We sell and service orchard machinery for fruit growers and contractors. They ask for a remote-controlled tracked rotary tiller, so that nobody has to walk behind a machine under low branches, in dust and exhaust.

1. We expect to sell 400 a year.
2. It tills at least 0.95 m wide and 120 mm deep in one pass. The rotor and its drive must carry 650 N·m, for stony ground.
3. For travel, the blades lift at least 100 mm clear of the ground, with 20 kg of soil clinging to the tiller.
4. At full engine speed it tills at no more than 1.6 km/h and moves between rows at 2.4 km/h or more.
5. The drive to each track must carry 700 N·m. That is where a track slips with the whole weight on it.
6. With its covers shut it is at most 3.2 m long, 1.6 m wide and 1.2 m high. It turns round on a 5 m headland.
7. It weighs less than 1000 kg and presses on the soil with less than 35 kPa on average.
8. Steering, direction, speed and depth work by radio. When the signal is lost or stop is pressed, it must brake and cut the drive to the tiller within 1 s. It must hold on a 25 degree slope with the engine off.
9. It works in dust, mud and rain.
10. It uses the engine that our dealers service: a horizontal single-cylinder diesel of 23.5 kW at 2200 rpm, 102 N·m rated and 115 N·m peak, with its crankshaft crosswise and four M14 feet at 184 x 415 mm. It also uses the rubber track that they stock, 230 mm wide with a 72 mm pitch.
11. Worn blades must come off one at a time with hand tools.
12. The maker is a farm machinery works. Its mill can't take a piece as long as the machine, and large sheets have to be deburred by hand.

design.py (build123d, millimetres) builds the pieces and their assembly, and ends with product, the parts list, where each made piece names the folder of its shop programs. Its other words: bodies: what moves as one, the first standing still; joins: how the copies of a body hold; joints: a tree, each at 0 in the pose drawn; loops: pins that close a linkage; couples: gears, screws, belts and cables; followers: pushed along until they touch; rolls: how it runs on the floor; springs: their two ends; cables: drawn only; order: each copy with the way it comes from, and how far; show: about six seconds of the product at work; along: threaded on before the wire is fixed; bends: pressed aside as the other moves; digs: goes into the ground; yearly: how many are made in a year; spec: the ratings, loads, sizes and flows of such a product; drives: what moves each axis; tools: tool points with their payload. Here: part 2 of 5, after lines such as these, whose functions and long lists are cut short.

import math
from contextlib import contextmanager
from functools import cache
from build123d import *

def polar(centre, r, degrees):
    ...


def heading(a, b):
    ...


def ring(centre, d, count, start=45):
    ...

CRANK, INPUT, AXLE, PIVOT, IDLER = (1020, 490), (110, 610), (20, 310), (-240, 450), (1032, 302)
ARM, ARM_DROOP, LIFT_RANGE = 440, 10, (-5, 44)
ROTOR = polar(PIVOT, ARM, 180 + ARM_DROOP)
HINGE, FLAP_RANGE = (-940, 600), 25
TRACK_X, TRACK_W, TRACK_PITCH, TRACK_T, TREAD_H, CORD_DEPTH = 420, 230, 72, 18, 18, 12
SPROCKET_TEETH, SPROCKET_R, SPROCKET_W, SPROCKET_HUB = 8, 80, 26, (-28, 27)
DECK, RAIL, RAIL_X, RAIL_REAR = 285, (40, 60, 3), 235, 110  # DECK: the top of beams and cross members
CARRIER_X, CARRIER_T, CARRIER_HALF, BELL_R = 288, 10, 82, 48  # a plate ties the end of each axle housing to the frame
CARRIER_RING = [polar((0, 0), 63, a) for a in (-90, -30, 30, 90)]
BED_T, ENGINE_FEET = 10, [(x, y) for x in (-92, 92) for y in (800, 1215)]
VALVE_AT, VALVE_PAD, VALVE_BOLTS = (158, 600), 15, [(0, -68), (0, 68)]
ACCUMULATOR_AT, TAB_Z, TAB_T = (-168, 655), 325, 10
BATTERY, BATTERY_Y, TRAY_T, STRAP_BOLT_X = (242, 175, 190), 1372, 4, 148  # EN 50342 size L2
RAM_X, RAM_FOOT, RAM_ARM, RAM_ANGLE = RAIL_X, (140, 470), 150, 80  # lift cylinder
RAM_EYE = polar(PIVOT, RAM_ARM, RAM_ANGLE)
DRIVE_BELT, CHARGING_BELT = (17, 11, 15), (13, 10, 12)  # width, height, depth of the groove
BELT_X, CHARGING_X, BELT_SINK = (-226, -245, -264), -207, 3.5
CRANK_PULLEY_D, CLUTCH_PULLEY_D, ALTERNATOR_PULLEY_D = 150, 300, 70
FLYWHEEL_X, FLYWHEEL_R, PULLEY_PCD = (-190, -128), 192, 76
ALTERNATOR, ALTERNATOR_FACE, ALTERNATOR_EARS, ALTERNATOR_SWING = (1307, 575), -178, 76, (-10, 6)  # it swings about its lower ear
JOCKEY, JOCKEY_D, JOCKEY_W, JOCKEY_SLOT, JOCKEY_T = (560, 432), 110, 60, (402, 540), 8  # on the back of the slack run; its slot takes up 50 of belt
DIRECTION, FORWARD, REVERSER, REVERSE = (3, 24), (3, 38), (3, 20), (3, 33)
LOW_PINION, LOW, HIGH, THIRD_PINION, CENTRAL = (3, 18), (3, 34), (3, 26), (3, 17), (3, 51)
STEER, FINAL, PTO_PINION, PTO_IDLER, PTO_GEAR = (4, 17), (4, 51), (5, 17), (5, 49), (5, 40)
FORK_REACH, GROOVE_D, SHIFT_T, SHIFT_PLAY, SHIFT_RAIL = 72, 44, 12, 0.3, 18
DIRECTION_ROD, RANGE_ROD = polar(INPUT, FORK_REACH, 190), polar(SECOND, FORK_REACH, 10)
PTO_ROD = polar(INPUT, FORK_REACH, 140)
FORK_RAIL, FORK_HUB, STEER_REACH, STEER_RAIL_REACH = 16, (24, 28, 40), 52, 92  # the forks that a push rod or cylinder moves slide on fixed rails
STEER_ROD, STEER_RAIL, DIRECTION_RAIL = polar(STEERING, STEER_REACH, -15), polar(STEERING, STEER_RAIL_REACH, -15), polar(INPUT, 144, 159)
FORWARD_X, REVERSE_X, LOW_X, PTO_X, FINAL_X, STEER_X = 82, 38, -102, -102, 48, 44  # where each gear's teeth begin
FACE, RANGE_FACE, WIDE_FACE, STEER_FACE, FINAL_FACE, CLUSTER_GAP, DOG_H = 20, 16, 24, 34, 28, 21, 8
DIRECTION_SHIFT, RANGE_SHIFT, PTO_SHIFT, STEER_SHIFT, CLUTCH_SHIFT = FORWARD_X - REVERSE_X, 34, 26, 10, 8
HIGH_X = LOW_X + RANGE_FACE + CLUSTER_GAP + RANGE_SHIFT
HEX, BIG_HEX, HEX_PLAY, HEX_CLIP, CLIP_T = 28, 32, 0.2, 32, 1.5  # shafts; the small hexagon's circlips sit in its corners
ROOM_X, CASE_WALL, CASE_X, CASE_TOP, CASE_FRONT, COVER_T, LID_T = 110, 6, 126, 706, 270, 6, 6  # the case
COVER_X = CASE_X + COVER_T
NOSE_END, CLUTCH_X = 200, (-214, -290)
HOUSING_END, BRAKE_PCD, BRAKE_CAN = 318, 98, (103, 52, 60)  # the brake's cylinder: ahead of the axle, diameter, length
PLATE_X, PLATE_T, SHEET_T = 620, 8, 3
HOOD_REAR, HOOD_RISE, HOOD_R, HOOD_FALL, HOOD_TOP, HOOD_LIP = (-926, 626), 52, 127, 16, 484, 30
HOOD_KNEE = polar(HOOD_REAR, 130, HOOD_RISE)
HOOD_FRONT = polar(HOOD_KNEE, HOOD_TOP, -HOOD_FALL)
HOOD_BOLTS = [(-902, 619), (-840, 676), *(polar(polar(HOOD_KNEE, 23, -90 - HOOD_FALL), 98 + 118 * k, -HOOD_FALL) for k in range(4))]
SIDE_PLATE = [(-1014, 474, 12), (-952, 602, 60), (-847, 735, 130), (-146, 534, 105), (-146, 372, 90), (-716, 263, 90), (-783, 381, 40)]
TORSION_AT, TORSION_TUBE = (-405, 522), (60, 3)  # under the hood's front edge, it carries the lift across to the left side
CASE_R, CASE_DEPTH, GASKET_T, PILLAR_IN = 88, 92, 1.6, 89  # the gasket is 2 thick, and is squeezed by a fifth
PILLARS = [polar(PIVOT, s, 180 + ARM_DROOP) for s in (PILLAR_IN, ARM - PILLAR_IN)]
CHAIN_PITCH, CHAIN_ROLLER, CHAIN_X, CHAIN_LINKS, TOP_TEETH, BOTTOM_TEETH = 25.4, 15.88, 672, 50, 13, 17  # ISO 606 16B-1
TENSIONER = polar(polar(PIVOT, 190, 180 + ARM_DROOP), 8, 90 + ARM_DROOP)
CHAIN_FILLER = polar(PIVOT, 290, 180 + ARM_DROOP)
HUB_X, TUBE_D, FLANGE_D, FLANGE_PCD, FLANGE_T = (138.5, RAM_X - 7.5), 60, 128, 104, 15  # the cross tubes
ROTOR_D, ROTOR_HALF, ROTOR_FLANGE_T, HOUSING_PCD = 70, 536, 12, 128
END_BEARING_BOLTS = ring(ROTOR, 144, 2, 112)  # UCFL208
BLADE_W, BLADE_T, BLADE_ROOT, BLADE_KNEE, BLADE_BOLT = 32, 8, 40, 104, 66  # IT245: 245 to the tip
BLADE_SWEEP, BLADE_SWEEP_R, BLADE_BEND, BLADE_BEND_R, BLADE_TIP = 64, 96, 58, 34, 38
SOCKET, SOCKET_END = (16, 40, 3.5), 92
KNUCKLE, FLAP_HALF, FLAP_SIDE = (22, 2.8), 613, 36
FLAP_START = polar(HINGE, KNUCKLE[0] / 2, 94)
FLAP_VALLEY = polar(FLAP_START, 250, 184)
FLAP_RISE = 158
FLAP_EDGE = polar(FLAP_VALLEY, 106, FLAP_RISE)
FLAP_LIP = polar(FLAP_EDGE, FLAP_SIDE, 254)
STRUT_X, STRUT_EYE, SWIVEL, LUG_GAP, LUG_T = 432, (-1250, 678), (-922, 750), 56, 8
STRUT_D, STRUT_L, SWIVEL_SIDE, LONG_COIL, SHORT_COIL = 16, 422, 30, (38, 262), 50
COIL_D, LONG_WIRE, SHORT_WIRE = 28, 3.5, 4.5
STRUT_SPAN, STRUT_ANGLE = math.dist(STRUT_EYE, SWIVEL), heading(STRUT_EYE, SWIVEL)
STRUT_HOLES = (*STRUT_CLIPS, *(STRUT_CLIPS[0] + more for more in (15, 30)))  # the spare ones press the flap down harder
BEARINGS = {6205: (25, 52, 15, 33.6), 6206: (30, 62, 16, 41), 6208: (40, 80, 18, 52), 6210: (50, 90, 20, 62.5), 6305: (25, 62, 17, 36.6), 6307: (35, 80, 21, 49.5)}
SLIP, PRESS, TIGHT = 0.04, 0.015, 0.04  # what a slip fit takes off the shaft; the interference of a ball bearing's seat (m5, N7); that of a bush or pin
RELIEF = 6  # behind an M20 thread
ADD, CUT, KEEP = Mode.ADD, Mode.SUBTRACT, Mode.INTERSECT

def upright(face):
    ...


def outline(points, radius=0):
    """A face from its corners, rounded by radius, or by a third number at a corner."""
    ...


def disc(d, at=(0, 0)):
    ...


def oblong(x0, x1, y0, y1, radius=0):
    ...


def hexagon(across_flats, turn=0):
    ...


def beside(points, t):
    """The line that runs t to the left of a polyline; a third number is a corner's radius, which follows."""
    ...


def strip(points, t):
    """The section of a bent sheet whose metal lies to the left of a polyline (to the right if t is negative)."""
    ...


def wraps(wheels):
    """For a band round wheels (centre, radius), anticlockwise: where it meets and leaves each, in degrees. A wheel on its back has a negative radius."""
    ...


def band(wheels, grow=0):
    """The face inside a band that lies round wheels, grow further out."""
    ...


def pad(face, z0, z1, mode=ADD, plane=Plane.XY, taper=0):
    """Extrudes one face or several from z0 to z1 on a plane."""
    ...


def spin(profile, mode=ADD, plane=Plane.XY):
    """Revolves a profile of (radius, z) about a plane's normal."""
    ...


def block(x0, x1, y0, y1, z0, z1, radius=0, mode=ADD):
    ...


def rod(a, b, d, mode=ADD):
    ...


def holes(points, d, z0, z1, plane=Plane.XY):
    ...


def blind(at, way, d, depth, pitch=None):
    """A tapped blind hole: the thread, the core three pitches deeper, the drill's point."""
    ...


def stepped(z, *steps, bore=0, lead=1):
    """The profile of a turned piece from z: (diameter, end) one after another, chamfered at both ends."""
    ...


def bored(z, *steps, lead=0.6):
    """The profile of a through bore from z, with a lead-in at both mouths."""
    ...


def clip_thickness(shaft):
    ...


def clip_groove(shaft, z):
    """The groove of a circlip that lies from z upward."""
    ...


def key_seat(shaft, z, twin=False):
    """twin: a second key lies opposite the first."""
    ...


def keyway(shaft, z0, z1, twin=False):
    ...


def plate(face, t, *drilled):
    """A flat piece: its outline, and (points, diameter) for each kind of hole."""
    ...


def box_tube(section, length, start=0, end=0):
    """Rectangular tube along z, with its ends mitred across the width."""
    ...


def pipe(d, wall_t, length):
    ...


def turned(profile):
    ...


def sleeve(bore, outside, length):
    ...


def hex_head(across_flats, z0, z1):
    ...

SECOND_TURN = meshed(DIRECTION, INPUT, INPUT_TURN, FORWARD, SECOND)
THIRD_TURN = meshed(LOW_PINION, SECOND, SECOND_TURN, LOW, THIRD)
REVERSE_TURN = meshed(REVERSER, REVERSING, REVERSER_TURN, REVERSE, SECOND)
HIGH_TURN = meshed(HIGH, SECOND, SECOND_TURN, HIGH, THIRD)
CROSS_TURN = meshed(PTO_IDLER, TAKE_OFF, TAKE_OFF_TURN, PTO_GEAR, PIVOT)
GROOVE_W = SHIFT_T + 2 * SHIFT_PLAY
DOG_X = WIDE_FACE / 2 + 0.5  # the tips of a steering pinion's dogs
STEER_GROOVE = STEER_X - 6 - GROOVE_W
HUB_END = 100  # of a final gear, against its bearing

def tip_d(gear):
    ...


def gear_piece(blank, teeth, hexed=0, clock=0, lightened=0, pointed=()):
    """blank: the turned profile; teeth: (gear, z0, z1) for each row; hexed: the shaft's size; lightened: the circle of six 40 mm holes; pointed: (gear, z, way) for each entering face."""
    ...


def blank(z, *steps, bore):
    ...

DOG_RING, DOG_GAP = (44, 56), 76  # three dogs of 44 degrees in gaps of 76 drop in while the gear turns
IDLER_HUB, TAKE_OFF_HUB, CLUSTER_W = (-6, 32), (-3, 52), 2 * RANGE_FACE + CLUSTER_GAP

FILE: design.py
GEARS = {  # name: blank, rows of teeth, and the rest
    "Direction pinion": (blank(-GROOVE_W - 6, (54, -GROOVE_W), (GROOVE_D, 0), (tip_d(DIRECTION), FACE), bore=BIG_HEX), [(DIRECTION, 0, FACE)],
                         dict(hexed=BIG_HEX, pointed=[(DIRECTION, 0, -1), (DIRECTION, FACE, 1)])),
    "Forward gear": (blank(0, (tip_d(FORWARD), FACE), bore=HEX), [(FORWARD, 0, FACE)], dict(hexed=HEX, pointed=[(FORWARD, 0, -1)])),
    "Reverse gear": (blank(0, (tip_d(REVERSE), FACE), bore=HEX), [(REVERSE, 0, FACE)], dict(hexed=HEX, clock=SECOND_TURN - REVERSE_TURN)),
    "Reverse idler": (blank(0, (tip_d(REVERSER), FACE), bore=24), [(REVERSER, 0, FACE)], dict(pointed=[(REVERSER, FACE, 1)])),
    "Range cluster": (blank(0, (tip_d(LOW_PINION), RANGE_FACE), (GROOVE_D, RANGE_FACE + CLUSTER_GAP), (tip_d(HIGH), CLUSTER_W), bore=HEX),
                      [(LOW_PINION, 0, RANGE_FACE), (HIGH, RANGE_FACE + CLUSTER_GAP, CLUSTER_W)], dict(hexed=HEX, pointed=[(LOW_PINION, 0, -1), (HIGH, CLUSTER_W, 1)])),
    "Low gear": (blank(0, (tip_d(LOW), RANGE_FACE), bore=HEX), [(LOW, 0, RANGE_FACE)], dict(hexed=HEX, pointed=[(LOW, RANGE_FACE, 1)])),
    "High gear": (blank(0, (tip_d(HIGH), RANGE_FACE), (42, -DOG_X - HIGH_X), bore=HEX), [(HIGH, 0, RANGE_FACE)], dict(hexed=HEX, clock=THIRD_TURN - HIGH_TURN, pointed=[(HIGH, 0, -1)])),
    "Third pinion": (blank(-DOG_X, (tip_d(THIRD_PINION), DOG_X), bore=HEX), [(THIRD_PINION, -DOG_X, DOG_X)], dict(hexed=HEX)),
    "Central gear": (blank(-WIDE_FACE / 2 - DOG_H, (DOG_RING[1], -WIDE_FACE / 2), (tip_d(CENTRAL), WIDE_FACE / 2), (DOG_RING[1], WIDE_FACE / 2 + DOG_H), bore=34), [(CENTRAL, -WIDE_FACE / 2, WIDE_FACE / 2)], {}),
    "Steering pinion": (blank(DOG_X, (DOG_RING[1], STEER_GROOVE), (GROOVE_D, STEER_GROOVE + GROOVE_W), (DOG_RING[1], STEER_X), (tip_d(STEER), STEER_X + STEER_FACE), bore=34), [(STEER, STEER_X, STEER_X + STEER_FACE)], {}),
    "Final gear": (blank(0, (tip_d(FINAL), FINAL_FACE), (64, HUB_END - FINAL_X - 2), (51, HUB_END - FINAL_X), bore=38), [(FINAL, 0, FINAL_FACE)], dict(lightened=130)),
    "Take-off pinion": (blank(0, (tip_d(PTO_PINION), WIDE_FACE), (GROOVE_D, WIDE_FACE + GROOVE_W), (54, WIDE_FACE + GROOVE_W + 6), bore=BIG_HEX), [(PTO_PINION, 0, WIDE_FACE)],
                        dict(hexed=BIG_HEX, pointed=[(PTO_PINION, 0, -1)])),
    "Take-off idler": (blank(IDLER_HUB[0], (80, 0), (tip_d(PTO_IDLER), WIDE_FACE), (80, IDLER_HUB[1]), bore=56), [(PTO_IDLER, 0, WIDE_FACE)], dict(lightened=156, pointed=[(PTO_IDLER, WIDE_FACE, 1)])),
    "Take-off gear": (blank(TAKE_OFF_HUB[0], (41, 0), (tip_d(PTO_GEAR), WIDE_FACE), (60, TAKE_OFF_HUB[1]), bore=35), [(PTO_GEAR, 0, WIDE_FACE)], dict(lightened=120)),
}


def gear(name):
    profile, teeth, rest = GEARS[name]
    return gear_piece(profile, teeth, **rest)


def dogs(z0, z1):
    """Leaves three dogs, the first on +X, of the ring between two heights."""
    holes([(0, 0)], DOG_RING[0], z0, z1)
    for a in (60, 180, 300):
        pad(outline([(0, 0), polar((0, 0), 40, a - DOG_GAP / 2), polar((0, 0), 40, a + DOG_GAP / 2)]), z0, z1, CUT)


def make_direction_pinion():
    return gear("Direction pinion")


def make_forward_gear():
    return gear("Forward gear")


def make_reverse_gear():
    return gear("Reverse gear")


def make_reverse_idler():
    return gear("Reverse idler")


def make_range_cluster():
    return gear("Range cluster")


def make_low_gear():
    return gear("Low gear")


def make_high_gear():
    return gear("High gear")


def make_third_pinion():
    return gear("Third pinion")


def make_central_gear():
    with BuildPart() as part:
        add(gear("Central gear"))
        for side in (1, -1):
            dogs(side * WIDE_FACE / 2, side * (WIDE_FACE / 2 + DOG_H))
    return part.part


def make_steering_pinion():
    with BuildPart() as part:
        add(gear("Steering pinion"))
        dogs(DOG_X, DOG_X + DOG_H)
    return part.part


def make_final_gear():
    with BuildPart() as part:
        add(gear("Final gear"))
        keyway(38, 0, HUB_END - FINAL_X, twin=True)
    return part.part


def make_take_off_pinion():
    return gear("Take-off pinion")


IDLER_SEATS = (IDLER_HUB[0] + BEARINGS[6305][2], IDLER_HUB[1] - BEARINGS[6305][2])  # the two bearings share the tooth load evenly
TAKE_OFF_BORE = bored(IDLER_HUB[0], (62 - PRESS, IDLER_SEATS[0]), (56, IDLER_SEATS[1]), (62 - PRESS, IDLER_HUB[1]))


def make_take_off_idler():
    with BuildPart() as part:
        add(gear("Take-off idler"))
        spin(TAKE_OFF_BORE, CUT)
    return part.part


def make_take_off_gear():
    with BuildPart() as part:
        add(gear("Take-off gear"))
        keyway(35, *TAKE_OFF_HUB, twin=True)
    return part.part


def make_short_gear_spacer():
    return pipe(40, 3.5, FORWARD_X - REVERSE_X - FACE)


def make_long_gear_spacer():
    return pipe(40, 3.5, HIGH_X - LOW_X - RANGE_FACE)


# ---- shafts: z is the machine's x. The change gears sit and slide on hexagon bar
def hex_shaft(across_flats, profile, clips=()):
    with BuildPart() as part:
        spin(profile)
        pad(hexagon(across_flats), -400, 800, KEEP)
        for z in clips:
            clip_groove(HEX_CLIP, z)
    return part.part


BAR = 40
LAY_SHAFT = stepped(0.5 - CASE_X, (25 + PRESS, 15 - CASE_X), (BAR, CASE_X - 15), (25 + PRESS, CASE_X - 0.5))
SECOND_CLIPS, THIRD_CLIPS = (REVERSE_X - CLIP_T, FORWARD_X + FACE), (LOW_X - CLIP_T, DOG_X)
NOSE_BEARING = 12 - NOSE_END  # the outer face of the bearing under the clutch
CLUTCH_KEY, SPROCKET_KEY, TAKE_OFF_KEY = -252, 675, PTO_X + sum(TAKE_OFF_HUB) / 2
CROSS_D, CROSS_BEARING, CROSS_END, CROSS_SEAL = 40, 5 - CASE_X, 702, (52, 7)
CROSS_SEAT = (PLATE_X + PLATE_T, PLATE_X + PLATE_T + BEARINGS[6307][2])  # of the bearing behind the top chain wheel


def make_second_shaft():
    return hex_shaft(HEX, LAY_SHAFT, SECOND_CLIPS)


def make_third_shaft():
    return hex_shaft(HEX, LAY_SHAFT, THIRD_CLIPS)


def make_input_shaft():
    with BuildPart() as part:
        add(hex_shaft(BIG_HEX, stepped(CLUTCH_X[1] + 2, (28 - SLIP, CLUTCH_X[0]), (30 + PRESS, NOSE_BEARING + 16), (BAR, CASE_X - 16), (30 + PRESS, CASE_X - 0.5))))
        key_seat(28, CLUTCH_KEY)
        blind((0, 0, CLUTCH_X[1] + 2), (0, 0, 1), 12, 26)
    return part.part


def make_cross_shaft():
    """Its shoulder holds the take-off gear against the left bearing; the seal in the right trunnion runs on the bright bar."""
    with BuildPart() as part:
        spin(stepped(CROSS_BEARING + 0.5, (30 + PRESS, PTO_X + TAKE_OFF_HUB[0]), (35 - SLIP, PTO_X + TAKE_OFF_HUB[1]), (CROSS_D, CROSS_SEAT[0]), (35 + PRESS, CROSS_SEAT[1] - 0.5), (35 - SLIP, CROSS_END)))
        for z in (TAKE_OFF_KEY, SPROCKET_KEY):
            key_seat(35, z, twin=True)
        blind((0, 0, CROSS_END), (0, 0, -1), 12, 26)
    return part.part


def plain_axle(d, clips):
    with BuildPart() as part:
        spin(stepped(0.3 - CASE_X, (d - SLIP, CASE_X - 0.3)))
        for z in clips:
            clip_groove(d, z)
    return part.part


STEERING_CLIPS, REVERSING_CLIPS = (-WIDE_FACE / 2 - CLIP_T - 0.2, WIDE_FACE / 2 + 0.2), (REVERSE_X - clip_thickness(20) - 0.2, REVERSE_X + FACE + 0.2)


def make_steering_axle():
    return plain_axle(30, STEERING_CLIPS)


def make_reverse_axle():
    return plain_axle(20, REVERSING_CLIPS)


def make_fork_rail():
    return plain_axle(FORK_RAIL, ())


TAKE_OFF_CLIPS = (PTO_X + IDLER_HUB[0] - clip_thickness(25), PTO_X + IDLER_HUB[1])


def make_take_off_axle():
    neck = CASE_X - RELIEF
    with BuildPart() as part:
        spin(stepped(-CASE_X - 28, (20, -CASE_X), (16.5, -neck), (25, neck), (16.5, CASE_X), (20, CASE_X + 28), lead=1.6))
        for z in TAKE_OFF_CLIPS:
            clip_groove(25, z)
    return part.part


DRUM_X = HOUSING_END - 12  # where the brake drum's hub meets the outer bearing
SPROCKET_END = TRACK_X + SPROCKET_HUB[1]
GEAR_KEY, DRUM_KEY, TRACK_KEY = 74, 358, TRACK_X - 2
HALF_SHAFT_CLIP = FINAL_X - clip_thickness(38)


def make_half_shaft():
    with BuildPart() as part:
        spin(stepped(FINAL_X - 7, (38 - SLIP, HUB_END + 0.5), (40 + PRESS, HUB_END + 18), (50, DRUM_X - 18), (40 + PRESS, DRUM_X - 0.5), (38 - SLIP, SPROCKET_END - 2)))
        clip_groove(38, HALF_SHAFT_CLIP)
        key_seat(38, DRUM_KEY)
        for z in (GEAR_KEY, TRACK_KEY):
            key_seat(38, z, twin=True)
        blind((0, 0, SPROCKET_END - 2), (0, 0, -1), 12, 26)
    return part.part


OUTER_FLANGE = (76, CARRIER_X + CARRIER_T)  # its radius, and the face that lies on the carrier


def axle_housing_casting(stock=0):
    flange, spigot, (r, face) = CASE_X + 16, 50 - SLIP / 2 + stock, OUTER_FLANGE
    return [(0, HUB_END - stock), (spigot, HUB_END - stock), (spigot, CASE_X - stock), (74 + stock, CASE_X - stock), (74 + stock, flange + stock), (48, flange + stock), (48, flange + 4),
            (38, 180, 40), (38, 250, 40), (BELL_R, CARRIER_X - 10), (BELL_R, face - stock), (r + stock, face - stock), (r + stock, HOUSING_END + stock), (0, HOUSING_END + stock)]


HOUSING_CORE = 62
HOUSING_BORE = bored(HUB_END, (80 - PRESS, HUB_END + 18), (HOUSING_CORE, DRUM_X - 18), (80 - PRESS, HOUSING_END))


def make_axle_housing():
    with BuildPart() as part:
        spin(axle_housing_casting())
        spin(HOUSING_BORE, CUT)
        holes(ring((0, 0), 124, 4), 13.5, CASE_X, CASE_X + 16)
        holes(CARRIER_RING, 12, OUTER_FLANGE[1], HOUSING_END)
        for x, y in ring((0, 0), BRAKE_PCD, 4):
            blind((x, y, HOUSING_END), (0, 0, -1), 8, 14)
    return part.part


def make_input_housing():
    with BuildPart() as part:
        spin(stepped(ROOM_X + 2, (76 - SLIP, COVER_X), (120, COVER_X + 10), (76, NOSE_END)))
        spin(bored(ROOM_X + 2, (62 - PRESS, -NOSE_BEARING), (47, NOSE_END)), CUT)
        holes(ring((0, 0), 100, 4, 0), 11, COVER_X, COVER_X + 10)
    return part.part


def make_trunnion():
    with BuildPart() as part:
        spin(stepped(-CROSS_BEARING, (62 - SLIP, CASE_X), (FLANGE_D, CASE_X + 12), (60 - 2 * SLIP, HUB_X[1] - 6)))
        spin(bored(-CROSS_BEARING, (CROSS_SEAL[0], CROSS_SEAL[1] - CROSS_BEARING), (44, HUB_X[1] - 6)), CUT)
        holes(ring((0, 0), FLANGE_PCD, 4), 11, CASE_X, CASE_X + 12)
    return part.part


def fork(t, reach, hole, rail=None):
    """Its jaws lie round the origin, and its rod at -X; rail: where the hub is pressed in that slides on a fixed rail."""
    eye = (-reach, 0)
    with BuildPart() as part:
        pad(band([(eye, 16), ((0, 0), 32)]), 0, t)
        if rail:
            cranked = rail[1] != 0
            pad(band([(eye, 16) if cranked else ((0, 0), 32), (rail, 19)]), 0, t)
            holes([rail], FORK_HUB[0], 0, t)
        pad(oblong(-GROOVE_D / 2 - 0.4, 80, -GROOVE_D / 2 - 0.4, GROOVE_D / 2 + 0.4, GROOVE_D / 2 + 0.4), 0, t, CUT)
        block(8, 50, -50, 50, 0, t, mode=CUT)
        holes([eye], hole, 0, t)
        if not rail:
            rod((-reach, -30, t / 2), (-reach, 30, t / 2), 5, CUT)
    return part.part


DIRECTION_EYE = polar((0, 0), math.dist(INPUT, DIRECTION_RAIL), heading(INPUT, DIRECTION_RAIL) - heading(DIRECTION_ROD, INPUT))


def make_shift_fork():
    return fork(SHIFT_T, STEER_REACH, 12, (-STEER_RAIL_REACH, 0))


def make_direction_fork():
    return fork(SHIFT_T, FORK_REACH, 12, DIRECTION_EYE)


def make_take_off_fork():
    return fork(SHIFT_T, FORK_REACH, SHIFT_RAIL)


def make_range_fork():
    return fork(CLUSTER_GAP - 1, FORK_REACH, SHIFT_RAIL)


def make_fork_hub():
    seat, outside, length = FORK_HUB
    return turned(stepped(0, (seat + TIGHT, SHIFT_T), (outside, length), bore=FORK_RAIL, lead=0.6))


RANGE_PIN, PTO_PIN = LOW_X + RANGE_FACE + CLUSTER_GAP / 2, PTO_X + WIDE_FACE + GROOVE_W / 2
ROD_X = FORWARD_X - SHIFT_PLAY  # the shoulder of the direction rod, drawn in
RAIL_END = -COVER_X - RANGE_SHIFT - 4  # it stays in its seal in high range
RANGE_RAIL, TAKE_OFF_RAIL = (stepped(RAIL_END, (SHIFT_RAIL, end)) for end in (ROD_X - DIRECTION_SHIFT, COVER_X))


def make_range_rail():
    with BuildPart() as part:
        spin(RANGE_RAIL)
        rod((0, -20, RANGE_PIN), (0, 20, RANGE_PIN), 5, CUT)
        blind((0, 0, ROD_X - DIRECTION_SHIFT), (0, 0, -1), 12, 16)
    return part.part


PTO_FORK_TURN = heading(PTO_ROD, INPUT)


def make_take_off_rail():
    with BuildPart() as part:
        spin(TAKE_OFF_RAIL)
        rod((*polar((0, 0), 20, PTO_FORK_TURN - 90), PTO_PIN), (*polar((0, 0), 20, PTO_FORK_TURN + 90), PTO_PIN), 5, CUT)
        rod((-20, 0, 0), (20, 0, 0), 8, CUT)
    return part.part


# ---- bought units on the transaxle
def make_push_rod_case():
    """In-line linear actuator, screwed in by its M24 x 1.5 nose."""
    with BuildPart() as part:
        hex_head(41, 0, 12)
        spin(stepped(-20, (24, 0), (30, 12), (42, 140), (30, 146)))
        holes([(0, 0)], 16.2, -20, 98)
    return part.part


def make_push_rod():
    return turned(stepped(-SHIFT_T, (12, 0), (16, COVER_X + 98 - ROD_X)))


def make_steering_cylinder():
    with BuildPart() as part:
        hex_head(41, 0, 12)
        spin(stepped(-20, (24, 0), (30, 12), (40, 52)))
        holes([(0, 0)], 16.2, -20, 40)
    return part.part


STEER_ROD_X = STEER_GROOVE + SHIFT_PLAY + SHIFT_T


def make_steering_rod():
    return turned(stepped(-SHIFT_T, (12, 0), (16, COVER_X + 40 - STEER_SHIFT - STEER_ROD_X)))


def make_brake_plate():
    """Back plate with its shoes, and the cam that spreads them."""
    with BuildPart() as part:
        spin([(29, 0), (69, 0), (69, 4), (63, 4), (63, 48), (59.5, 48), (59.5, 4), (29, 4)])
        rod((46, 0, 4), (46, 0, 44), 22)
        holes(ring((0, 0), BRAKE_PCD, 4), 9, 0, 4)
    return part.part


def make_spring_brake_cylinder():
    """On a lug of the back plate. Its springs turn the cam until oil holds them off; a second piston turns it for steering."""
    ahead, d, length = BRAKE_CAN
    with BuildPart() as part:
        block(0, ahead, -d / 2, d / 2, 0, 4)
        holes([(0, 0)], 138, 0, 4)
        spin([(0, 0), (d / 2, 0), (d / 2, length, 4), (0, length)], plane=Plane((ahead, 0, 0)))
    return part.part


def make_brake_drum():
    end = TRACK_X + SPROCKET_HUB[0] - DRUM_X
    with BuildPart() as part:
        spin([(19, 0), (25.5, 0), (27.5, 2), (27.5, 66), (63.3, 66), (63.3, 18), (70, 18), (70, 74, 4), (32, 74), (32, end), (19, end)])
        keyway(38, 0, end)
    return part.part


RELEASE_X = (COVER_X + 10, 184, -CLUTCH_X[0])


def make_release_cylinder():
    """Concentric clutch cylinder; z is outward. Its disc springs push the bearing out and open the clutch; oil draws it back, as drawn."""
    with BuildPart() as part:
        spin([(38 - PRESS, RELEASE_X[0]), (56, RELEASE_X[0]), (56, RELEASE_X[1], 3), (38 - PRESS, RELEASE_X[1])])
        holes(ring((0, 0), 100, 4, 0), 20, RELEASE_X[0], RELEASE_X[0] + 9)  # over the bolt heads, which clock it
    return part.part


def make_release_bearing():
    return sleeve(76.2, 100, RELEASE_X[2] - RELEASE_X[1])


def vee(r, z, width, depth):
    """A wedge of 38 degrees, in a rim of radius r."""
    half, narrows = width / 2, depth * math.tan(math.radians(19))
    return [(r, z - half), (r - depth, z - half + narrows), (r - depth, z + half - narrows), (r, z + half)]


def belt_groove(r, z, section):
    return vee(r, z, section[0], section[2])


CLUTCH_BOLTS = ring((0, 0), 230, 6, 30)
CLUTCH_HUB_R, FINGER_T, FINGER_W, FINGER_REACH, FINGER_ROOM = 22, 5, 12, 90, 14


def finger_faces(play=0):
    return [Rot(0, 0, 120 * k) * oblong(44, FINGER_REACH + play, -FINGER_W / 2 - play, FINGER_W / 2 + play) for k in range(3)]


def make_clutch_pulley():
    """Three-groove pulley with the pressure plates and springs inside; it runs free on the hub. z is outward."""
    r, z0, z1 = CLUTCH_PULLEY_D / 2 + BELT_SINK, -CLUTCH_X[0], -CLUTCH_X[1]
    with BuildPart() as part:
        spin([(CLUTCH_HUB_R, z0 + FINGER_ROOM), (54, z0 + FINGER_ROOM), (54, z0), (r, z0), *(p for x in BELT_X for p in belt_groove(r, -x, DRIVE_BELT)),
              (r, z1 - 13), (128, z1 - 13), (128, z1 - 18), (CLUTCH_HUB_R, z1 - 18)])
        pad(finger_faces(0.2), z0, z0 + FINGER_ROOM, CUT)
        holes(CLUTCH_BOLTS, 8, z1 - 34, z1)
    return part.part


def make_clutch_hub():
    r, z0, z1 = CLUTCH_HUB_R, -CLUTCH_X[0], -CLUTCH_X[1]
    with BuildPart() as part:
        spin(blank(z0, (2 * r + 4, z0 + FINGER_ROOM - 0.2), (2 * r, z1 - 17.8), (60, z1), bore=28))
        keyway(28, z0, z1)
    return part.part


def make_clutch_fingers():
    """Three release fingers and the ring that the bearing presses."""
    z = -CLUTCH_X[0]
    with BuildPart() as part:
        pad(disc(100), z, z + FINGER_T)
        pad(finger_faces(), z, z + FINGER_T)
        holes([(0, 0)], 78, z, z + FINGER_T)
    return part.part


def make_clutch_cover():
    z = -CLUTCH_X[1] - 18
    with BuildPart() as part:
        spin([(31, z), (124, z), (124, z + 12), (106, z + 12), (102, z + 8), (44, z + 8), (38, z + 17), (31, z + 17)])
        pad([Rot(0, 0, 60 * k) * oblong(40, 108, -4, 4) for k in range(6)], z + 6, z + 12)
        holes(CLUTCH_BOLTS, 9, z, z + 12)
    return part.part


# ================================================================ engine, belts and hydraulics
def crank_pulley_casting(stock=0):
    r, end = CRANK_PULLEY_D / 2 + BELT_SINK + stock, FLYWHEEL_X[0] - BELT_X[-1] + 13 + stock
    return [(0, -stock), (r + stock * 0.75, -stock), (r, end), (55 - stock * 0.5, end), (55 - stock * 1.3, 16 + stock, stock), (0, 16 + stock)]


CRANK_GROOVES = [belt_groove(CRANK_PULLEY_D / 2 + BELT_SINK, FLYWHEEL_X[0] - x, DRIVE_BELT if x in BELT_X else CHARGING_BELT) for x in (CHARGING_X, *BELT_X)]


def make_crank_pulley():
    with BuildPart() as part:
        spin(crank_pulley_casting())
        spin(bored(0, (40, 16)), CUT)
        for groove in CRANK_GROOVES:
            spin(groove, CUT)
        holes(ring((0, 0), PULLEY_PCD, 3, 0), 11, 0, 16)
    return part.part


def belt(wheels, width, height):
    """A V-belt round pitch circles."""
    start = polar(*wheels[0], wraps(wheels)[0][0])
    section = outline(vee(BELT_SINK, 0, width, height))
    with BuildPart() as part:
        sweep(Pos(*start) * Rot(0, 0, wraps(wheels)[0][0]) * (Plane.XZ * section), band(wheels).outer_wire())
    return part.part


def make_drive_belt():
    return belt([(CRANK, CRANK_PULLEY_D / 2), (INPUT, CLUTCH_PULLEY_D / 2), (JOCKEY, -JOCKEY_D / 2 - BELT_SINK)], *DRIVE_BELT[:2])


def make_charging_belt():
    return belt([(CRANK, CRANK_PULLEY_D / 2), (ALTERNATOR, ALTERNATOR_PULLEY_D / 2)], *CHARGING_BELT[:2])


def make_jockey_stud():
    """z is outward, from the face of its bracket."""
    return turned(stepped(-32, (16, 0), (36, 8), (25, JOCKEY_W - 8), (36, JOCKEY_W - 2), lead=0.6))


def make_jockey_pulley():
    r, near, far = JOCKEY_D / 2, 8.2, JOCKEY_W - 8.2
    return turned([(12.6, near), (r - 4, near), (r - 4, 1), (r, 1), (r, JOCKEY_W), (r - 4, JOCKEY_W), (r - 4, far), (12.6, far)])


# The engine and its fittings are bought as one
BASE = DECK + BED_T
PUMP, PUMP_FACE, THROTTLE = (790, 430), 190, (850, 610)
THROTTLE_ARM, THROTTLE_LINK, LINK_Z = 40, 78, 45.2
SERVO_SHAFT = (THROTTLE[0] + 12, THROTTLE[1])
GOVERNOR = (SERVO_SHAFT[0] + THROTTLE_LINK, THROTTLE[1])
PUMP_PILOT, PUMP_PCD = 82.55, 106.4  # SAE A flange
PUMP_BOLTS, THROTTLE_BOLTS = ring(PUMP, PUMP_PCD, 2, -90), [(THROTTLE[0] + s, THROTTLE[1]) for s in (-42, 42)]


def make_engine():
    """Crankcase, cylinder, head, hopper and ribbed gear cover of a horizontal single."""
    with BuildPart() as part:
        pad(outline([(835, BASE), (1180, BASE), (1180, 690, 50), (800, 690, 10), (800, 400, 20), (835, 380, 20)]), -115, 125, plane=Plane.YZ)
        block(-115, 115, ENGINE_FEET[0][1] - 22, ENGINE_FEET[1][1] + 22, BASE, BASE + 22, 14)
        holes(ENGINE_FEET, 15.5, BASE, BASE + 22)
        pad(oblong(-105, 105, 410, 640, 30), -590, -805, plane=Plane.XZ)
        pad(oblong(-95, 95, 405, 600, 24), -480, -590, plane=Plane.XZ)
        pad(oblong(-72, 72, 435, 575, 40), -480, -420, plane=Plane.XZ, taper=8)
        block(-122, 122, 545, 790, 636, 820, 30)
        block(-66, 66, HOPPER_Y - 80, HOPPER_Y + 80, 820, 862, 18)
        block(-60, 60, HOPPER_Y - 74, HOPPER_Y + 74, 826, 862, 14, CUT)
        pad(outline([(735, 358, 30), (1140, 358, 70), (1140, 660, 70), (735, 660, 30)]), 125, PUMP_FACE, plane=Plane.YZ)
        pad([oblong(850, 1100, z, z + 6) for z in range(382, 570, 20)], PUMP_FACE, PUMP_FACE + 5, plane=Plane.YZ)
        rod((PUMP_FACE, CRANK[0] + 20, 600), (PUMP_FACE + 32, CRANK[0] + 20, 600), 70)  # socket for the starting handle
        rod((-115, *CRANK), (FLYWHEEL_X[1] + 2, *CRANK), 170)
        rod((PUMP_FACE, *GOVERNOR), (PUMP_FACE + 40, *GOVERNOR), 24)
        holes([GOVERNOR], 8.1, PUMP_FACE + 30, PUMP_FACE + 40, Plane.YZ)
        holes([CRANK], 60.2, -130, -70, Plane.YZ)
        holes(PUMP_BOLTS, 10, PUMP_FACE - 22, PUMP_FACE, Plane.YZ)
        holes([PUMP], PUMP_PILOT, PUMP_FACE - 8, PUMP_FACE, Plane.YZ)
        holes(THROTTLE_BOLTS, 6, PUMP_FACE - 16, PUMP_FACE, Plane.YZ)
    return part.part


def make_flywheel():
    """With the end of the crankshaft; z is outward."""
    z0, z1 = -FLYWHEEL_X[1], -FLYWHEEL_X[0]
    with BuildPart() as part:
        spin([(0, 72), (30, 72), (30, z0), (FLYWHEEL_R, z0), (FLYWHEEL_R, z1, 6), (138, z1), (130, z1 - 30, 8), (92, z1 - 30, 8), (84, z1), (20 - SLIP / 2, z1), (20 - SLIP / 2, z1 + 10), (0, z1 + 10)])
        holes(ring((0, 0), PULLEY_PCD, 3, 0), 10, z1 - 24, z1)
    return part.part


def make_fuel_tank():
    with BuildPart() as part:
        block(-150, 150, 800, 1235, 690, 822, 40)
        fillet(part.edges().group_by(Axis.Z)[-1], 24)
        spin(stepped(820, (56, 834), (92, 858), lead=4), plane=Plane((0, FILLER_Y, 0)))
    return part.part


def make_water_float():
    return turned([(0, 826), (1.5, 826), (1.5, 888), (5, 890, 2), (5, 904, 4), (0, 904)])


def make_starter():
    y, z = 1228, 420
    with BuildPart() as part:
        rod((-112, y, z), (50, y, z), 88)
        rod((-100, y, z + 66), (0, y, z + 66), 50)
        block(-112, -70, 1180, y, z - 36, z + 76)
    return part.part


def make_silencer():
    with BuildPart() as part:
        spin([(0, 615), (58, 615, 12), (58, 850, 14), (28, 856), (28, 945), (26, 945), (26, 850), (0, 850)], plane=Plane((STACK_X, STACK_Y, 0)))
        sweep(Plane((-95, 535, 540), z_dir=(-1, 0, 0)) * disc(50), Edge.make_spline([(-95, 535, 540), (-140, 480, 556), (STACK_X, STACK_Y, 620)], [(-1, 0, 0), (0, 0, 1)]))
        block(-95, 0, 470, 600, 400, 600, mode=CUT)
    return part.part


def make_tail_pipe():
    with BuildPart() as part:
        add(sleeve(56, 64, 36))
        revolve(Pos(0, 0, 36) * disc(64).cut(disc(56)).face(), Axis((-56, 0, 36), (0, -1, 0)), 78)
    return part.part


def make_air_cleaner():
    with BuildPart() as part:
        spin([(0, 515), (50, 515, 16), (54, 590), (60, 590), (60, 600), (56, 600), (56, 690, 12), (24, 696), (24, 730), (48, 734), (48, 775, 14), (0, 775)], plane=Plane((192, 505, 0)))
        rod((95, 535, 560), (170, 535, 560), 52)
    return part.part


def make_oil_filter():
    with BuildPart() as part:
        spin([(0, 418), (26, 422), (38, 440, 6), (38, 520, 4), (0, 520)], plane=Plane((PUMP_FACE + 46, 945, 0)))
        block(PUMP_FACE + 5, PUMP_FACE + 46, 925, 965, 500, 530)
    return part.part


def make_alternator():
    """z is outward, from the face on its bracket."""
    ears = ring((0, 0), 2 * ALTERNATOR_EARS, 2, 90)
    with BuildPart() as part:
        spin([(0, -135), (46, -135, 8), (46, -112), (60, -108), (60, 0, 10), (26, 0), (26, 12), (8.6, 12), (8.6, -20), (0, -20)])
        pad(band([(p, 13) for p in ears]).cut(disc(90)).faces(), -22, 0)
        holes(ears, 10, -22, 0)
        pad([Rot(0, 0, 30 * k + 15) * oblong(56, 62, -5, 5) for k in range(12)], -100, -70, CUT)
    return part.part


def make_alternator_pulley():
    r, z = ALTERNATOR_PULLEY_D / 2 + BELT_SINK, ALTERNATOR_FACE - CHARGING_X
    return turned([(0, -19), (8.5, -19), (8.5, 13), (20, 13), (20, z - 11), (r, z - 11), *belt_groove(r, z, CHARGING_BELT), (r, z + 11), (0, z + 11)])


def make_battery():
    x, y, high = BATTERY[0] / 2, BATTERY[1] / 2, BATTERY[2]
    with BuildPart() as part:
        block(-x, x, -y, y, 0, high, 6)
        fillet(part.edges().group_by(Axis.Z)[-1], 4)
        block(-x, x, -y, -y + 42, high - 22, high, mode=CUT)
        pad([disc(17, (s * 95, 21 - y)) for s in (1, -1)], high - 22, high - 2)
    return part.part


def make_pump():
    with BuildPart() as part:
        ears = ring((0, 0), PUMP_PCD, 2, -90)
        pad(band([(ears[0], 13), ((0.01, 0), 47), (ears[1], 13), ((-0.01, 0), 47)]), 0, 14)
        block(-42, 42, -38, 38, 0, 82, 20)
        pad(disc(PUMP_PILOT - SLIP), -6, 0)
        holes(ears, 11, 0, 14)
    return part.part


COILS = [-44, -12, 20, 50]  # clutch, left, right and brakes, along the valve block


def make_valve_block():
    """Manifold with its charging, relief, reducing, flow and pilot check valves, a return filter, four cartridge valves, and the CETOP 03 lift valve on top."""
    with BuildPart() as part:
        block(-35, 35, -85, 85, 0, 14, 4)
        block(-35, 35, -55, 62 - 7, 14, 70, 2)
        holes(VALVE_BOLTS, 11, 0, 14)
        block(-23, 23, -34, 34, 70, 116, 3)
        rod((0, -54, 94), (0, 54, 94), 44)
        for y in COILS:
            rod((35, y - 4, 44), (82, y - 4, 44), 28)
    return part.part


def make_suction_strainer():
    """M20 x 1.5, with its hose tail."""
    with BuildPart() as part:
        hex_head(27, 0, 9)
        spin(stepped(-100, (17, -16), (20, 0), (17, 22), lead=0.6))
        holes([(0, 0)], 14, -100, 22)
    return part.part


def make_accumulator():
    """It hangs by its M20 x 1.5 stem."""
    with BuildPart() as part:
        hex_head(32, -12, 0)
        spin([(0, -105), (37, -105, 30), (37, -12, 20), (10, -12), (10, TAB_T + 4), (6, TAB_T + 4), (6, TAB_T + 16), (0, TAB_T + 16)])
    return part.part


RAM_LENGTH, RAM_BARREL = math.dist(RAM_FOOT, RAM_EYE), 285


def make_lift_cylinder():
    """50 bore; it lies along +X from the pin at its foot."""
    with BuildPart() as part:
        rod((30, 0, 0), (RAM_BARREL, 0, 0), 62)
        pad(band([((0, 0), 22), ((34, 0), 22)]), -19.5, 19.5)
        for x in (56, RAM_BARREL - 34):
            rod((x, -20, 0), (x, -44, 0), 26)
        rod((90, 0, 0), (RAM_BARREL, 0, 0), 28.2, CUT)
        holes([(0, 0)], 20.2, -20, 20)
    return part.part

def make_lift_rod():
    """It lies along -X from the pin in its clevis."""
    with BuildPart() as part:
        rod((110 - RAM_LENGTH, 0, 0), (-76, 0, 0), 28)
        pad(outline([(-76, -22, 2), (22, -22, 21), (22, 22, 21), (-76, 22, 2)]), -19.5, 19.5)
        block(-66, 30, -30, 30, -8, 8, mode=CUT)
        holes([(0, 0)], 20 - SLIP - TIGHT, -20, 20)  # 20 R7: the pin is a press fit
    return part.part


def clevis_pin(grip):
    with BuildPart() as part:
        spin(stepped(-5, (28, 0), (20 - SLIP, grip + 7)))
        clip_groove(20, grip + 0.2)
    return part.part


def make_foot_pin():
    return clevis_pin(RAIL[0] + 20)


def make_clevis_pin():
    return clevis_pin(39)


def make_throttle_servo():
    with BuildPart() as part:
        block(-50, 50, -22, 22, 0, 4, 5)
        block(-32, 32, -22, 22, 4, 40, 5)
        holes([(-42, 0), (42, 0)], 6.6, 0, 4)
        holes([(12, 0)], 8.1, 30, 40)
    return part.part


def make_throttle_arm():
    with BuildPart() as part:
        pad(disc(8), 31, 42)
        pad(band([((0, 0), 9), ((0, -THROTTLE_ARM), 5)]), 41, 45)
        spin(stepped(44, (5, LINK_Z + 2.2), (4, LINK_Z + 9), lead=0.4), plane=Plane((0, -THROTTLE_ARM, 0)))
    return part.part


def make_governor_lever():
    return make_throttle_arm()


def make_throttle_link():
    ends = [(0, 0), (THROTTLE_LINK, 0)]
    return plate(band([(p, 7) for p in ends]), 2, (ends, 5.2))


# ================================================================ tiller
PIVOT_BOLTS, HOUSING_BOLTS = ring(PIVOT, FLANGE_PCD, 4), ring(ROTOR, HOUSING_PCD, 4, 45 + ARM_DROOP)
DOWEL_RING, PIVOT_DOWELS = ring((0, 0), FLANGE_PCD, 4, 0), ring(PIVOT, FLANGE_PCD, 4, 0)  # on the right they carry the lift, and place the bearing
HOOD_LINE = [HOOD_REAR, (*HOOD_KNEE, HOOD_R + SHEET_T), (*HOOD_FRONT, 2 * SHEET_T), polar(HOOD_FRONT, HOOD_LIP, -100)]
FLAP_LINE = [FLAP_START, (*FLAP_VALLEY, 2 * SHEET_T), (*FLAP_EDGE, SHEET_T), FLAP_LIP]
CASE_LOOP = [(PIVOT, CASE_R), (ROTOR, CASE_R)]
TUBE_X = (HUB_X[1] + FLANGE_T, PLATE_X - 12)
HOOD_END_T = 5


def make_pivot_hub():
    z0, z1 = HUB_X
    with BuildPart() as part:
        spin(stepped(z0, (84, z1 - 14), (FLANGE_D, z1)))
        spin(bored(z0, (70, z1)), CUT)
        holes(ring((0, 0), FLANGE_PCD, 4), 10, z1 - 14, z1)
    return part.part


def make_pivot_bush():
    return turned(stepped(0, (70 + TIGHT, 80), bore=60))


def make_cross_tube():
    return pipe(TUBE_D, 5, TUBE_X[1] - TUBE_X[0])


def make_inner_flange():
    return plate(disc(FLANGE_D), FLANGE_T, (ring((0, 0), FLANGE_PCD, 4), 11), ([(0, 0)], 48))


def make_lift_arm():
    eye = polar((0, 0), RAM_ARM, RAM_ANGLE)
    with BuildSketch() as arm:
        add([disc(FLANGE_D), band([((0, 0), 30), (eye, 24)])])
        fillet([v for v in arm.vertices() if abs(math.hypot(v.X, v.Y) - FLANGE_D / 2) < 0.01 and math.dist((v.X, v.Y), eye) < RAM_ARM - 40], 12)
    return plate(arm.face(), FLANGE_T, (ring((0, 0), FLANGE_PCD, 4), 11), ([(0, 0)], 48), ([eye], 20))


def make_outer_flange():
    return plate(disc(FLANGE_D), 12, (ring((0, 0), FLANGE_PCD, 4), 11), ([(0, 0)], 48))


def make_dowel_flange():
    return plate(disc(FLANGE_D), 12, (ring((0, 0), FLANGE_PCD, 4), 11), (DOWEL_RING, 10), ([(0, 0)], 48))


def make_left_side_plate():
    return plate(outline(SIDE_PLATE), PLATE_T, (HOOD_BOLTS + PIVOT_BOLTS + [HINGE], 11), (END_BEARING_BOLTS, 15.5), ([ROTOR], 56))


def make_right_side_plate():
    return plate(outline(SIDE_PLATE), PLATE_T, (HOOD_BOLTS + PIVOT_BOLTS + HOUSING_BOLTS + PILLARS + [HINGE, TENSIONER], 11), (PIVOT_DOWELS, 10), ([CHAIN_FILLER], 20), ([PIVOT], 54), ([ROTOR], 72))


def make_rotor_hood():
    with BuildPart() as part:
        pad(strip(HOOD_LINE, -SHEET_T), -PLATE_X, PLATE_X)
    return part.part


def make_hood_end():
    """At the front it widens to a gusset, which the torsion tube is welded to."""
    line = beside([polar(HOOD_REAR, -3, HOOD_RISE), HOOD_LINE[1], polar(HOOD_FRONT, -10, -HOOD_FALL)], -SHEET_T)
    gusset = band([(TORSION_AT, TORSION_TUBE[0] / 2 + 6), (HOOD_BOLTS[-1], 14), (HOOD_BOLTS[-2], 14)])
    return plate([strip(line, -38), gusset], HOOD_END_T, (HOOD_BOLTS, 11))


def make_torsion_tube():
    return pipe(*TORSION_TUBE, 2 * (PLATE_X - HOOD_END_T))


def make_hood_lug():
    with BuildPart() as part:
        pad(band([(SWIVEL, 17), ((-850, 664), 27)]), 0, LUG_T)
        pad(outline([*HOOD_LINE[:3], (-380, 500), (-926, 500)]), 0, LUG_T, CUT)
        holes([SWIVEL], 14.4, 0, LUG_T)
    return part.part


# ---- rotor
def make_rotor_tube():
    return pipe(ROTOR_D, 6, 2 * ROTOR_HALF)


def make_rotor_flange():
    return plate(disc(FLANGE_D), ROTOR_FLANGE_T, (ring((0, 0), FLANGE_PCD, 4), 13.5), ([(0, 0)], 50.4))


STUB_X, ROTOR_KEY, ROTOR_SEAT = ROTOR_HALF + 4, 668, PLATE_X - BEARINGS[6210][2]


def make_drive_stub():
    with BuildPart() as part:
        spin(stepped(STUB_X, (50, ROTOR_HALF + 2 * ROTOR_FLANGE_T), (60, ROTOR_SEAT), (50 + PRESS, PLATE_X - 0.5), (45 - SLIP, CROSS_END)))
        key_seat(45, ROTOR_KEY, twin=True)
        blind((0, 0, CROSS_END), (0, 0, -1), 12, 26)
    return part.part


END_RING = (PLATE_X + PLATE_T + 2, PLATE_X + PLATE_T + 51)  # the inner ring of the flange bearing


def make_idle_stub():
    return turned(stepped(STUB_X, (50, END_RING[0]), (40 + PRESS, END_RING[1] + 2)))


def make_rotor_housing():
    with BuildPart() as part:
        spin(stepped(PLATE_X - 44, (102, PLATE_X - 12), (148, PLATE_X)))
        spin(bored(PLATE_X - 44, (80, PLATE_X - 32), (76, ROTOR_SEAT), (90 - PRESS, PLATE_X)), CUT)
        holes(ring((0, 0), HOUSING_PCD, 4), 11, PLATE_X - 12, PLATE_X)
    return part.part


CROSS_HOUSING_T = 26


def make_cross_housing():
    with BuildPart() as part:
        spin(stepped(0, (FLANGE_D, CROSS_HOUSING_T)))
        spin(bored(0, (80, BEARINGS[6307][2]), (68, CROSS_HOUSING_T)), CUT)
        holes(ring((0, 0), FLANGE_PCD, 4) + DOWEL_RING, 10, 0, CROSS_HOUSING_T)
    return part.part


def make_flange_bearing():
    """UCFL208 housing."""
    with BuildPart() as part:
        pad(band([((-72, 0), 16), ((0, -0.01), 50), ((72, 0), 16), ((0, 0.01), 50)]), 0, 14)
        spin([(0, 14), (50, 14), (45, 36, 4), (0, 36)])
        holes([(0, 0)], 53.6, 0, 36)
        holes([(-72, 0), (72, 0)], 16, 0, 14)
    return part.part


def make_flange_bearing_ring():
    return sleeve(40, 53, END_RING[1] - END_RING[0])


def make_blade_socket():
    """Along z from the rotor's axis; x lies along that axis."""
    with BuildPart() as part:
        add(box_tube(SOCKET, SOCKET_END))
        rod((-20, 0, 0), (20, 0, 0), ROTOR_D, CUT)
        rod((-20, 0, BLADE_BOLT), (20, 0, BLADE_BOLT), 10.5, CUT)
    return part.part


def blade_section(edge, lean=0.9):
    """Across the blade: the leading side is bevelled down to edge; it rests on z = 0."""
    w, t = BLADE_W / 2, BLADE_T
    top = -w + 14 if edge < t / 2 else -w + lean
    return [(-w, 0), (w, 0), (w - lean, t), (top, t), (-w + lean * edge / t * 0.9, edge)]


def blade_frames():
    """Where shank, sweep, bend and tip begin, each a plane across the blade; and, after knee and bend, the axes that sweep and bend turn about."""
    centre = Axis((BLADE_KNEE, BLADE_SWEEP_R, 0), (0, 0, 1))
    root, knee = (Plane.YZ.offset(s) for s in (BLADE_ROOT, BLADE_KNEE))
    bend = Plane((*polar((BLADE_KNEE, BLADE_SWEEP_R), BLADE_SWEEP_R, BLADE_SWEEP - 90), 0), x_dir=(*polar((0, 0), 1, BLADE_SWEEP + 90), 0), z_dir=(*polar((0, 0), 1, BLADE_SWEEP), 0))
    roll = Axis(bend.origin + Vector(0, 0, BLADE_BEND_R), -bend.x_dir)
    tip = Plane(roll.position + (bend.origin - roll.position).rotate(Axis((0, 0, 0), roll.direction), BLADE_BEND), x_dir=bend.x_dir, z_dir=bend.z_dir.rotate(Axis((0, 0, 0), roll.direction), BLADE_BEND))
    return root, knee, centre, bend, roll, tip


@cache
def blade_forging():
    root, knee, centre, bend, roll, tip = blade_frames()
    blunt, keen = outline(blade_section(BLADE_T - 1)), outline(blade_section(2))  # the die leaves the edge 2 thick
    with BuildPart() as part:
        extrude(root * blunt, SOCKET_END - BLADE_ROOT)
        loft([Plane.YZ.offset(SOCKET_END) * blunt, knee * keen])
        revolve(knee * keen, centre, BLADE_SWEEP)
        revolve(bend * keen, roll, BLADE_BEND)
        extrude(tip * keen, BLADE_TIP)
        pad(outline([(BLADE_ROOT - 1, -1), (BLADE_ROOT - 0.15, -1), (BLADE_ROOT + 1.2, BLADE_T + 1), (BLADE_ROOT - 1, BLADE_T + 1)]), -20, 20, CUT, Plane.XZ)
    return part.part


def make_right_blade():
    with BuildPart() as part:
        add(blade_forging())
        holes([(BLADE_BOLT, 0)], 10.5, 0, BLADE_T)
    return part.part


def make_left_blade():
    return mirror(make_right_blade(), Plane.XY)


# ---- side drive, in fluid grease that is topped up through a plug in the side plate
def pitch_r(teeth):
    return CHAIN_PITCH / 2 / math.sin(math.pi / teeth)


def chain_wheel_face(teeth):
    """Roller seats, the first on +X, and the teeth between them."""
    r, seat, edges = pitch_r(teeth), CHAIN_ROLLER / 2 + 0.25, []
    for turn in (360 * k / teeth for k in range(teeth)):
        at, after = polar((0, 0), r, turn), polar((0, 0), r, turn + 360 / teeth)
        tips = [polar((0, 0), r + 6, turn + (180 + s * 22) / teeth) for s in (-1, 1)]
        ends = [polar(at, seat, turn + 180 + s * 58) for s in (1, 0, -1)]
        edges += [Edge.make_three_point_arc(*ends), Edge.make_line(ends[2], tips[0]), Edge.make_line(*tips), Edge.make_line(tips[1], polar(after, seat, turn + 360 / teeth + 238))]
    return upright(Face(Wire(edges)))


TOOTH_X = (CHAIN_X - 8, CHAIN_X + 8)
CHAIN_WHEELS = {"top": (TOP_TEETH, 35, [(48, CROSS_SEAT[1], 652), (60, 652, TOOTH_X[0])], 60), "bottom": (BOTTOM_TEETH, 45, [(62, PLATE_X, 632), (74, 632, TOOTH_X[0])], 74)}


def chain_wheel_blank(which):
    teeth, bore, hub, outer_hub = CHAIN_WHEELS[which]
    return blank(hub[0][1], *((d, end) for d, _, end in hub), (2 * pitch_r(teeth) + 13, TOOTH_X[1]), (outer_hub, CROSS_END + 2), bore=bore)


def chain_wheel(which):
    teeth, bore, hub, _ = CHAIN_WHEELS[which]
    with BuildPart() as part:
        spin(chain_wheel_blank(which))
        pad(disc(200).cut(chain_wheel_face(teeth)).faces(), *TOOTH_X, CUT)
        keyway(bore, hub[0][1], CROSS_END + 2, twin=True)
    return part.part


def make_top_chain_wheel():
    return chain_wheel("top")


def make_bottom_chain_wheel():
    return chain_wheel("bottom")


def chain_rollers():
    """The rollers' centres: seated on the top wheel, over the upper run, round the bottom wheel and back; and how that wheel is turned."""
    wheels = [(PIVOT, pitch_r(TOP_TEETH)), (ROTOR, pitch_r(BOTTOM_TEETH))]
    (on, off), (on2, off2) = wraps(wheels)
    step, step2 = 360 / TOP_TEETH, 360 / BOTTOM_TEETH
    top = [polar(PIVOT, wheels[0][1], CROSS_TURN + k * step) for k in range(math.ceil((on - CROSS_TURN) / step), math.floor((off - CROSS_TURN) / step) + 1)]
    leave, reach = polar(PIVOT, wheels[0][1], off), polar(ROTOR, wheels[1][1], off)
    first = CHAIN_PITCH - math.dist(top[-1], leave)
    upper = [polar(leave, first + k * CHAIN_PITCH, off + 90) for k in range(int((math.dist(leave, reach) - first) / CHAIN_PITCH) + 1)]
    turn = on2 + (CHAIN_PITCH - math.dist(upper[-1], reach)) / CHAIN_PITCH * step2
    bottom = [polar(ROTOR, wheels[1][1], turn + k * step2) for k in range(int((off2 - turn) / step2) + 1)]
    leave, reach = polar(ROTOR, wheels[1][1], off2), polar(PIVOT, wheels[0][1], off2)
    count = CHAIN_LINKS - len(top + upper + bottom)
    first, last = CHAIN_PITCH - math.dist(bottom[-1], leave), math.dist(leave, reach) - CHAIN_PITCH + math.dist(top[0], reach)
    return top + upper + bottom + [polar(leave, first + (last - first) * k / (count - 1), off2 + 90) for k in range(count)], turn


def make_chain():
    rollers, _ = chain_rollers()
    links = [band([(a, 10.4), (b, 10.4)]) for a, b in zip(rollers, rollers[1:] + rollers[:1])]
    with BuildPart() as part:
        pad([disc(CHAIN_ROLLER, p) for p in rollers], -15, 15)
        for side in (1, -1):
            pad(links[::2], side * 8.5, side * 12.3)
            pad(links[1::2], side * 12.7, side * 16)
    return part.part


def slack_run():
    """The outward angle of the lower run, and how far its rollers lie from the tensioner's bolt."""
    wheels = [(PIVOT, pitch_r(TOP_TEETH)), (ROTOR, pitch_r(BOTTOM_TEETH))]
    out = wraps(wheels)[1][1]
    at = polar(PIVOT, wheels[0][1], out)
    return out, math.dist(at, TENSIONER) * math.cos(math.radians(heading(TENSIONER, at) - out)) - CHAIN_ROLLER / 2


def make_chain_tensioner():
    """Spring-loaded arm with its rider, which presses toward +X."""
    reach, z = slack_run()[1], CHAIN_X - PLATE_X - PLATE_T
    with BuildPart() as part:
        pad(disc(40), 0, z - 14)
        pad(band([((0, 0), 14), ((reach - 22, -60), 10)]), z - 14, z - 7)
        pad(oblong(reach - 30, reach, -100, -20, 12), z - 7, z + 7)
        holes([(0, 0)], 10, 0, 22)
    return part.part


def make_case_gasket():
    with BuildPart() as part:
        pad(band(CASE_LOOP, 1), 0, 2)
        pad(band(CASE_LOOP, -8), 0, 2, CUT)
    return part.part


def make_case_wall():
    """Half of the wall: one round end and half of each straight side."""
    with BuildPart() as part:
        pad(band([((0, 0), CASE_R), ((ARM, 0), CASE_R)]), 0, CASE_DEPTH)
        pad(band([((0, 0), CASE_R), ((ARM, 0), CASE_R)], -SHEET_T), 0, CASE_DEPTH, CUT)
        block(ARM / 2, ARM + 100, -100, 100, 0, CASE_DEPTH, mode=CUT)
    return part.part


def make_case_face():
    return plate(band(CASE_LOOP), SHEET_T, (PILLARS, 11))


def make_case_pillar():
    high = GASKET_T + CASE_DEPTH
    with BuildPart() as part:
        pad(disc(20), 0, high)
        blind((0, 0, 0), (0, 0, 1), 10, 22)
        blind((0, 0, high), (0, 0, -1), 10, 22)
    return part.part


# ---- flap and its spring rods
def make_flap():
    with BuildPart() as part:
        pad(strip(FLAP_LINE, -SHEET_T), -FLAP_HALF, FLAP_HALF)
    return part.part


def make_flap_rib():
    line = [polar(FLAP_START, 14, 184), FLAP_LINE[1], polar(FLAP_EDGE, -4, FLAP_RISE)]
    return plate(outline(line + [polar(FLAP_LIP, -4, FLAP_RISE), (*polar(FLAP_VALLEY, FLAP_SIDE, 261), 20), polar(line[0], FLAP_SIDE - 12, 274)]), SHEET_T)


def make_flap_knuckle():
    return pipe(*KNUCKLE, 2 * FLAP_HALF + 12)


def make_hinge_rod():
    with BuildPart() as part:
        pad(disc(16), -PLATE_X, PLATE_X)
        for side in (1, -1):
            blind((0, 0, side * PLATE_X), (0, 0, -side), 10, 22)
    return part.part


def make_flap_lug():
    foot = [polar(polar(FLAP_VALLEY, s, FLAP_RISE), SHEET_T, FLAP_RISE - 90) for s in (88, 30)]
    return plate(outline([*foot, (STRUT_EYE[0] + 22, STRUT_EYE[1] + 17, 15), (STRUT_EYE[0] - 14, STRUT_EYE[1] + 17, 15)]), LUG_T, ([STRUT_EYE], 12.5))


def make_strut_eye():
    return pipe(*KNUCKLE, LUG_GAP - 1)


def make_eye_sleeve():
    # The bolt clamps it between the lugs, and the eye turns on it
    return pipe(16, 1.8, LUG_GAP)


def make_swivel_sleeve():
    # The bolt clamps it to the swivel, and it turns in the lug
    return pipe(14, 1.8, LUG_T + 1)


def make_strut():
    """Along z from the centre of its eye."""
    with BuildPart() as part:
        pad(disc(STRUT_D), 11, STRUT_L)
        for z in STRUT_HOLES:
            rod((-10, 0, z), (10, 0, z), 4.2, CUT)
    return part.part


def make_swivel():
    half, side = (LUG_GAP - 1) / 2, SWIVEL_SIDE / 2
    with BuildPart() as part:
        block(-side, side, -side, side, -half, half)
        rod((-side, 0, 0), (side, 0, 0), STRUT_D + 0.5, CUT)
        holes([(0, 0)], 10, -half, half)
    return part.part


def make_spring_spacer():
    return pipe(20, 1.5, STRUT_SPAN - SWIVEL_SIDE / 2 - LONG_COIL[1] - 3)


def coil(outside, wire, length):
    return sleeve(outside - 2 * wire, outside, length)


def make_long_spring():
    return coil(COIL_D, LONG_WIRE, LONG_COIL[1] - LONG_COIL[0])


def make_short_spring():
    return coil(COIL_D, SHORT_WIRE, SHORT_COIL)


DOG_SPRING = (38, 3, ROOM_X - 4 - STEER_X - STEER_FACE)


def make_dog_spring():
    return coil(*DOG_SPRING)


def make_r_clip():
    """DIN 11024, 4 mm; its straight leg lies on X."""
    eye = (46, 13)
    path = Wire([Edge.make_line((-26, 0), (eye[0], 0)), Edge.make_three_point_arc((eye[0], 0), polar(eye, 13, 20), polar(eye, 13, 130)),
                 Edge.make_spline([polar(eye, 13, 130), (16, 7), (0, 10.2), (-12, 7), (-24, 11)], [polar((0, 0), 1, 220), (-1, 0.5)])])
    with BuildPart() as part:
        sweep(Plane((-26, 0, 0), z_dir=(1, 0, 0)) * disc(4), path)
    return part.part


# ================================================================ covers: sizes
SKIN_T = 1.2
JOINT_Y, JOINT_GAP = 510, 4  # between cowl and bonnet
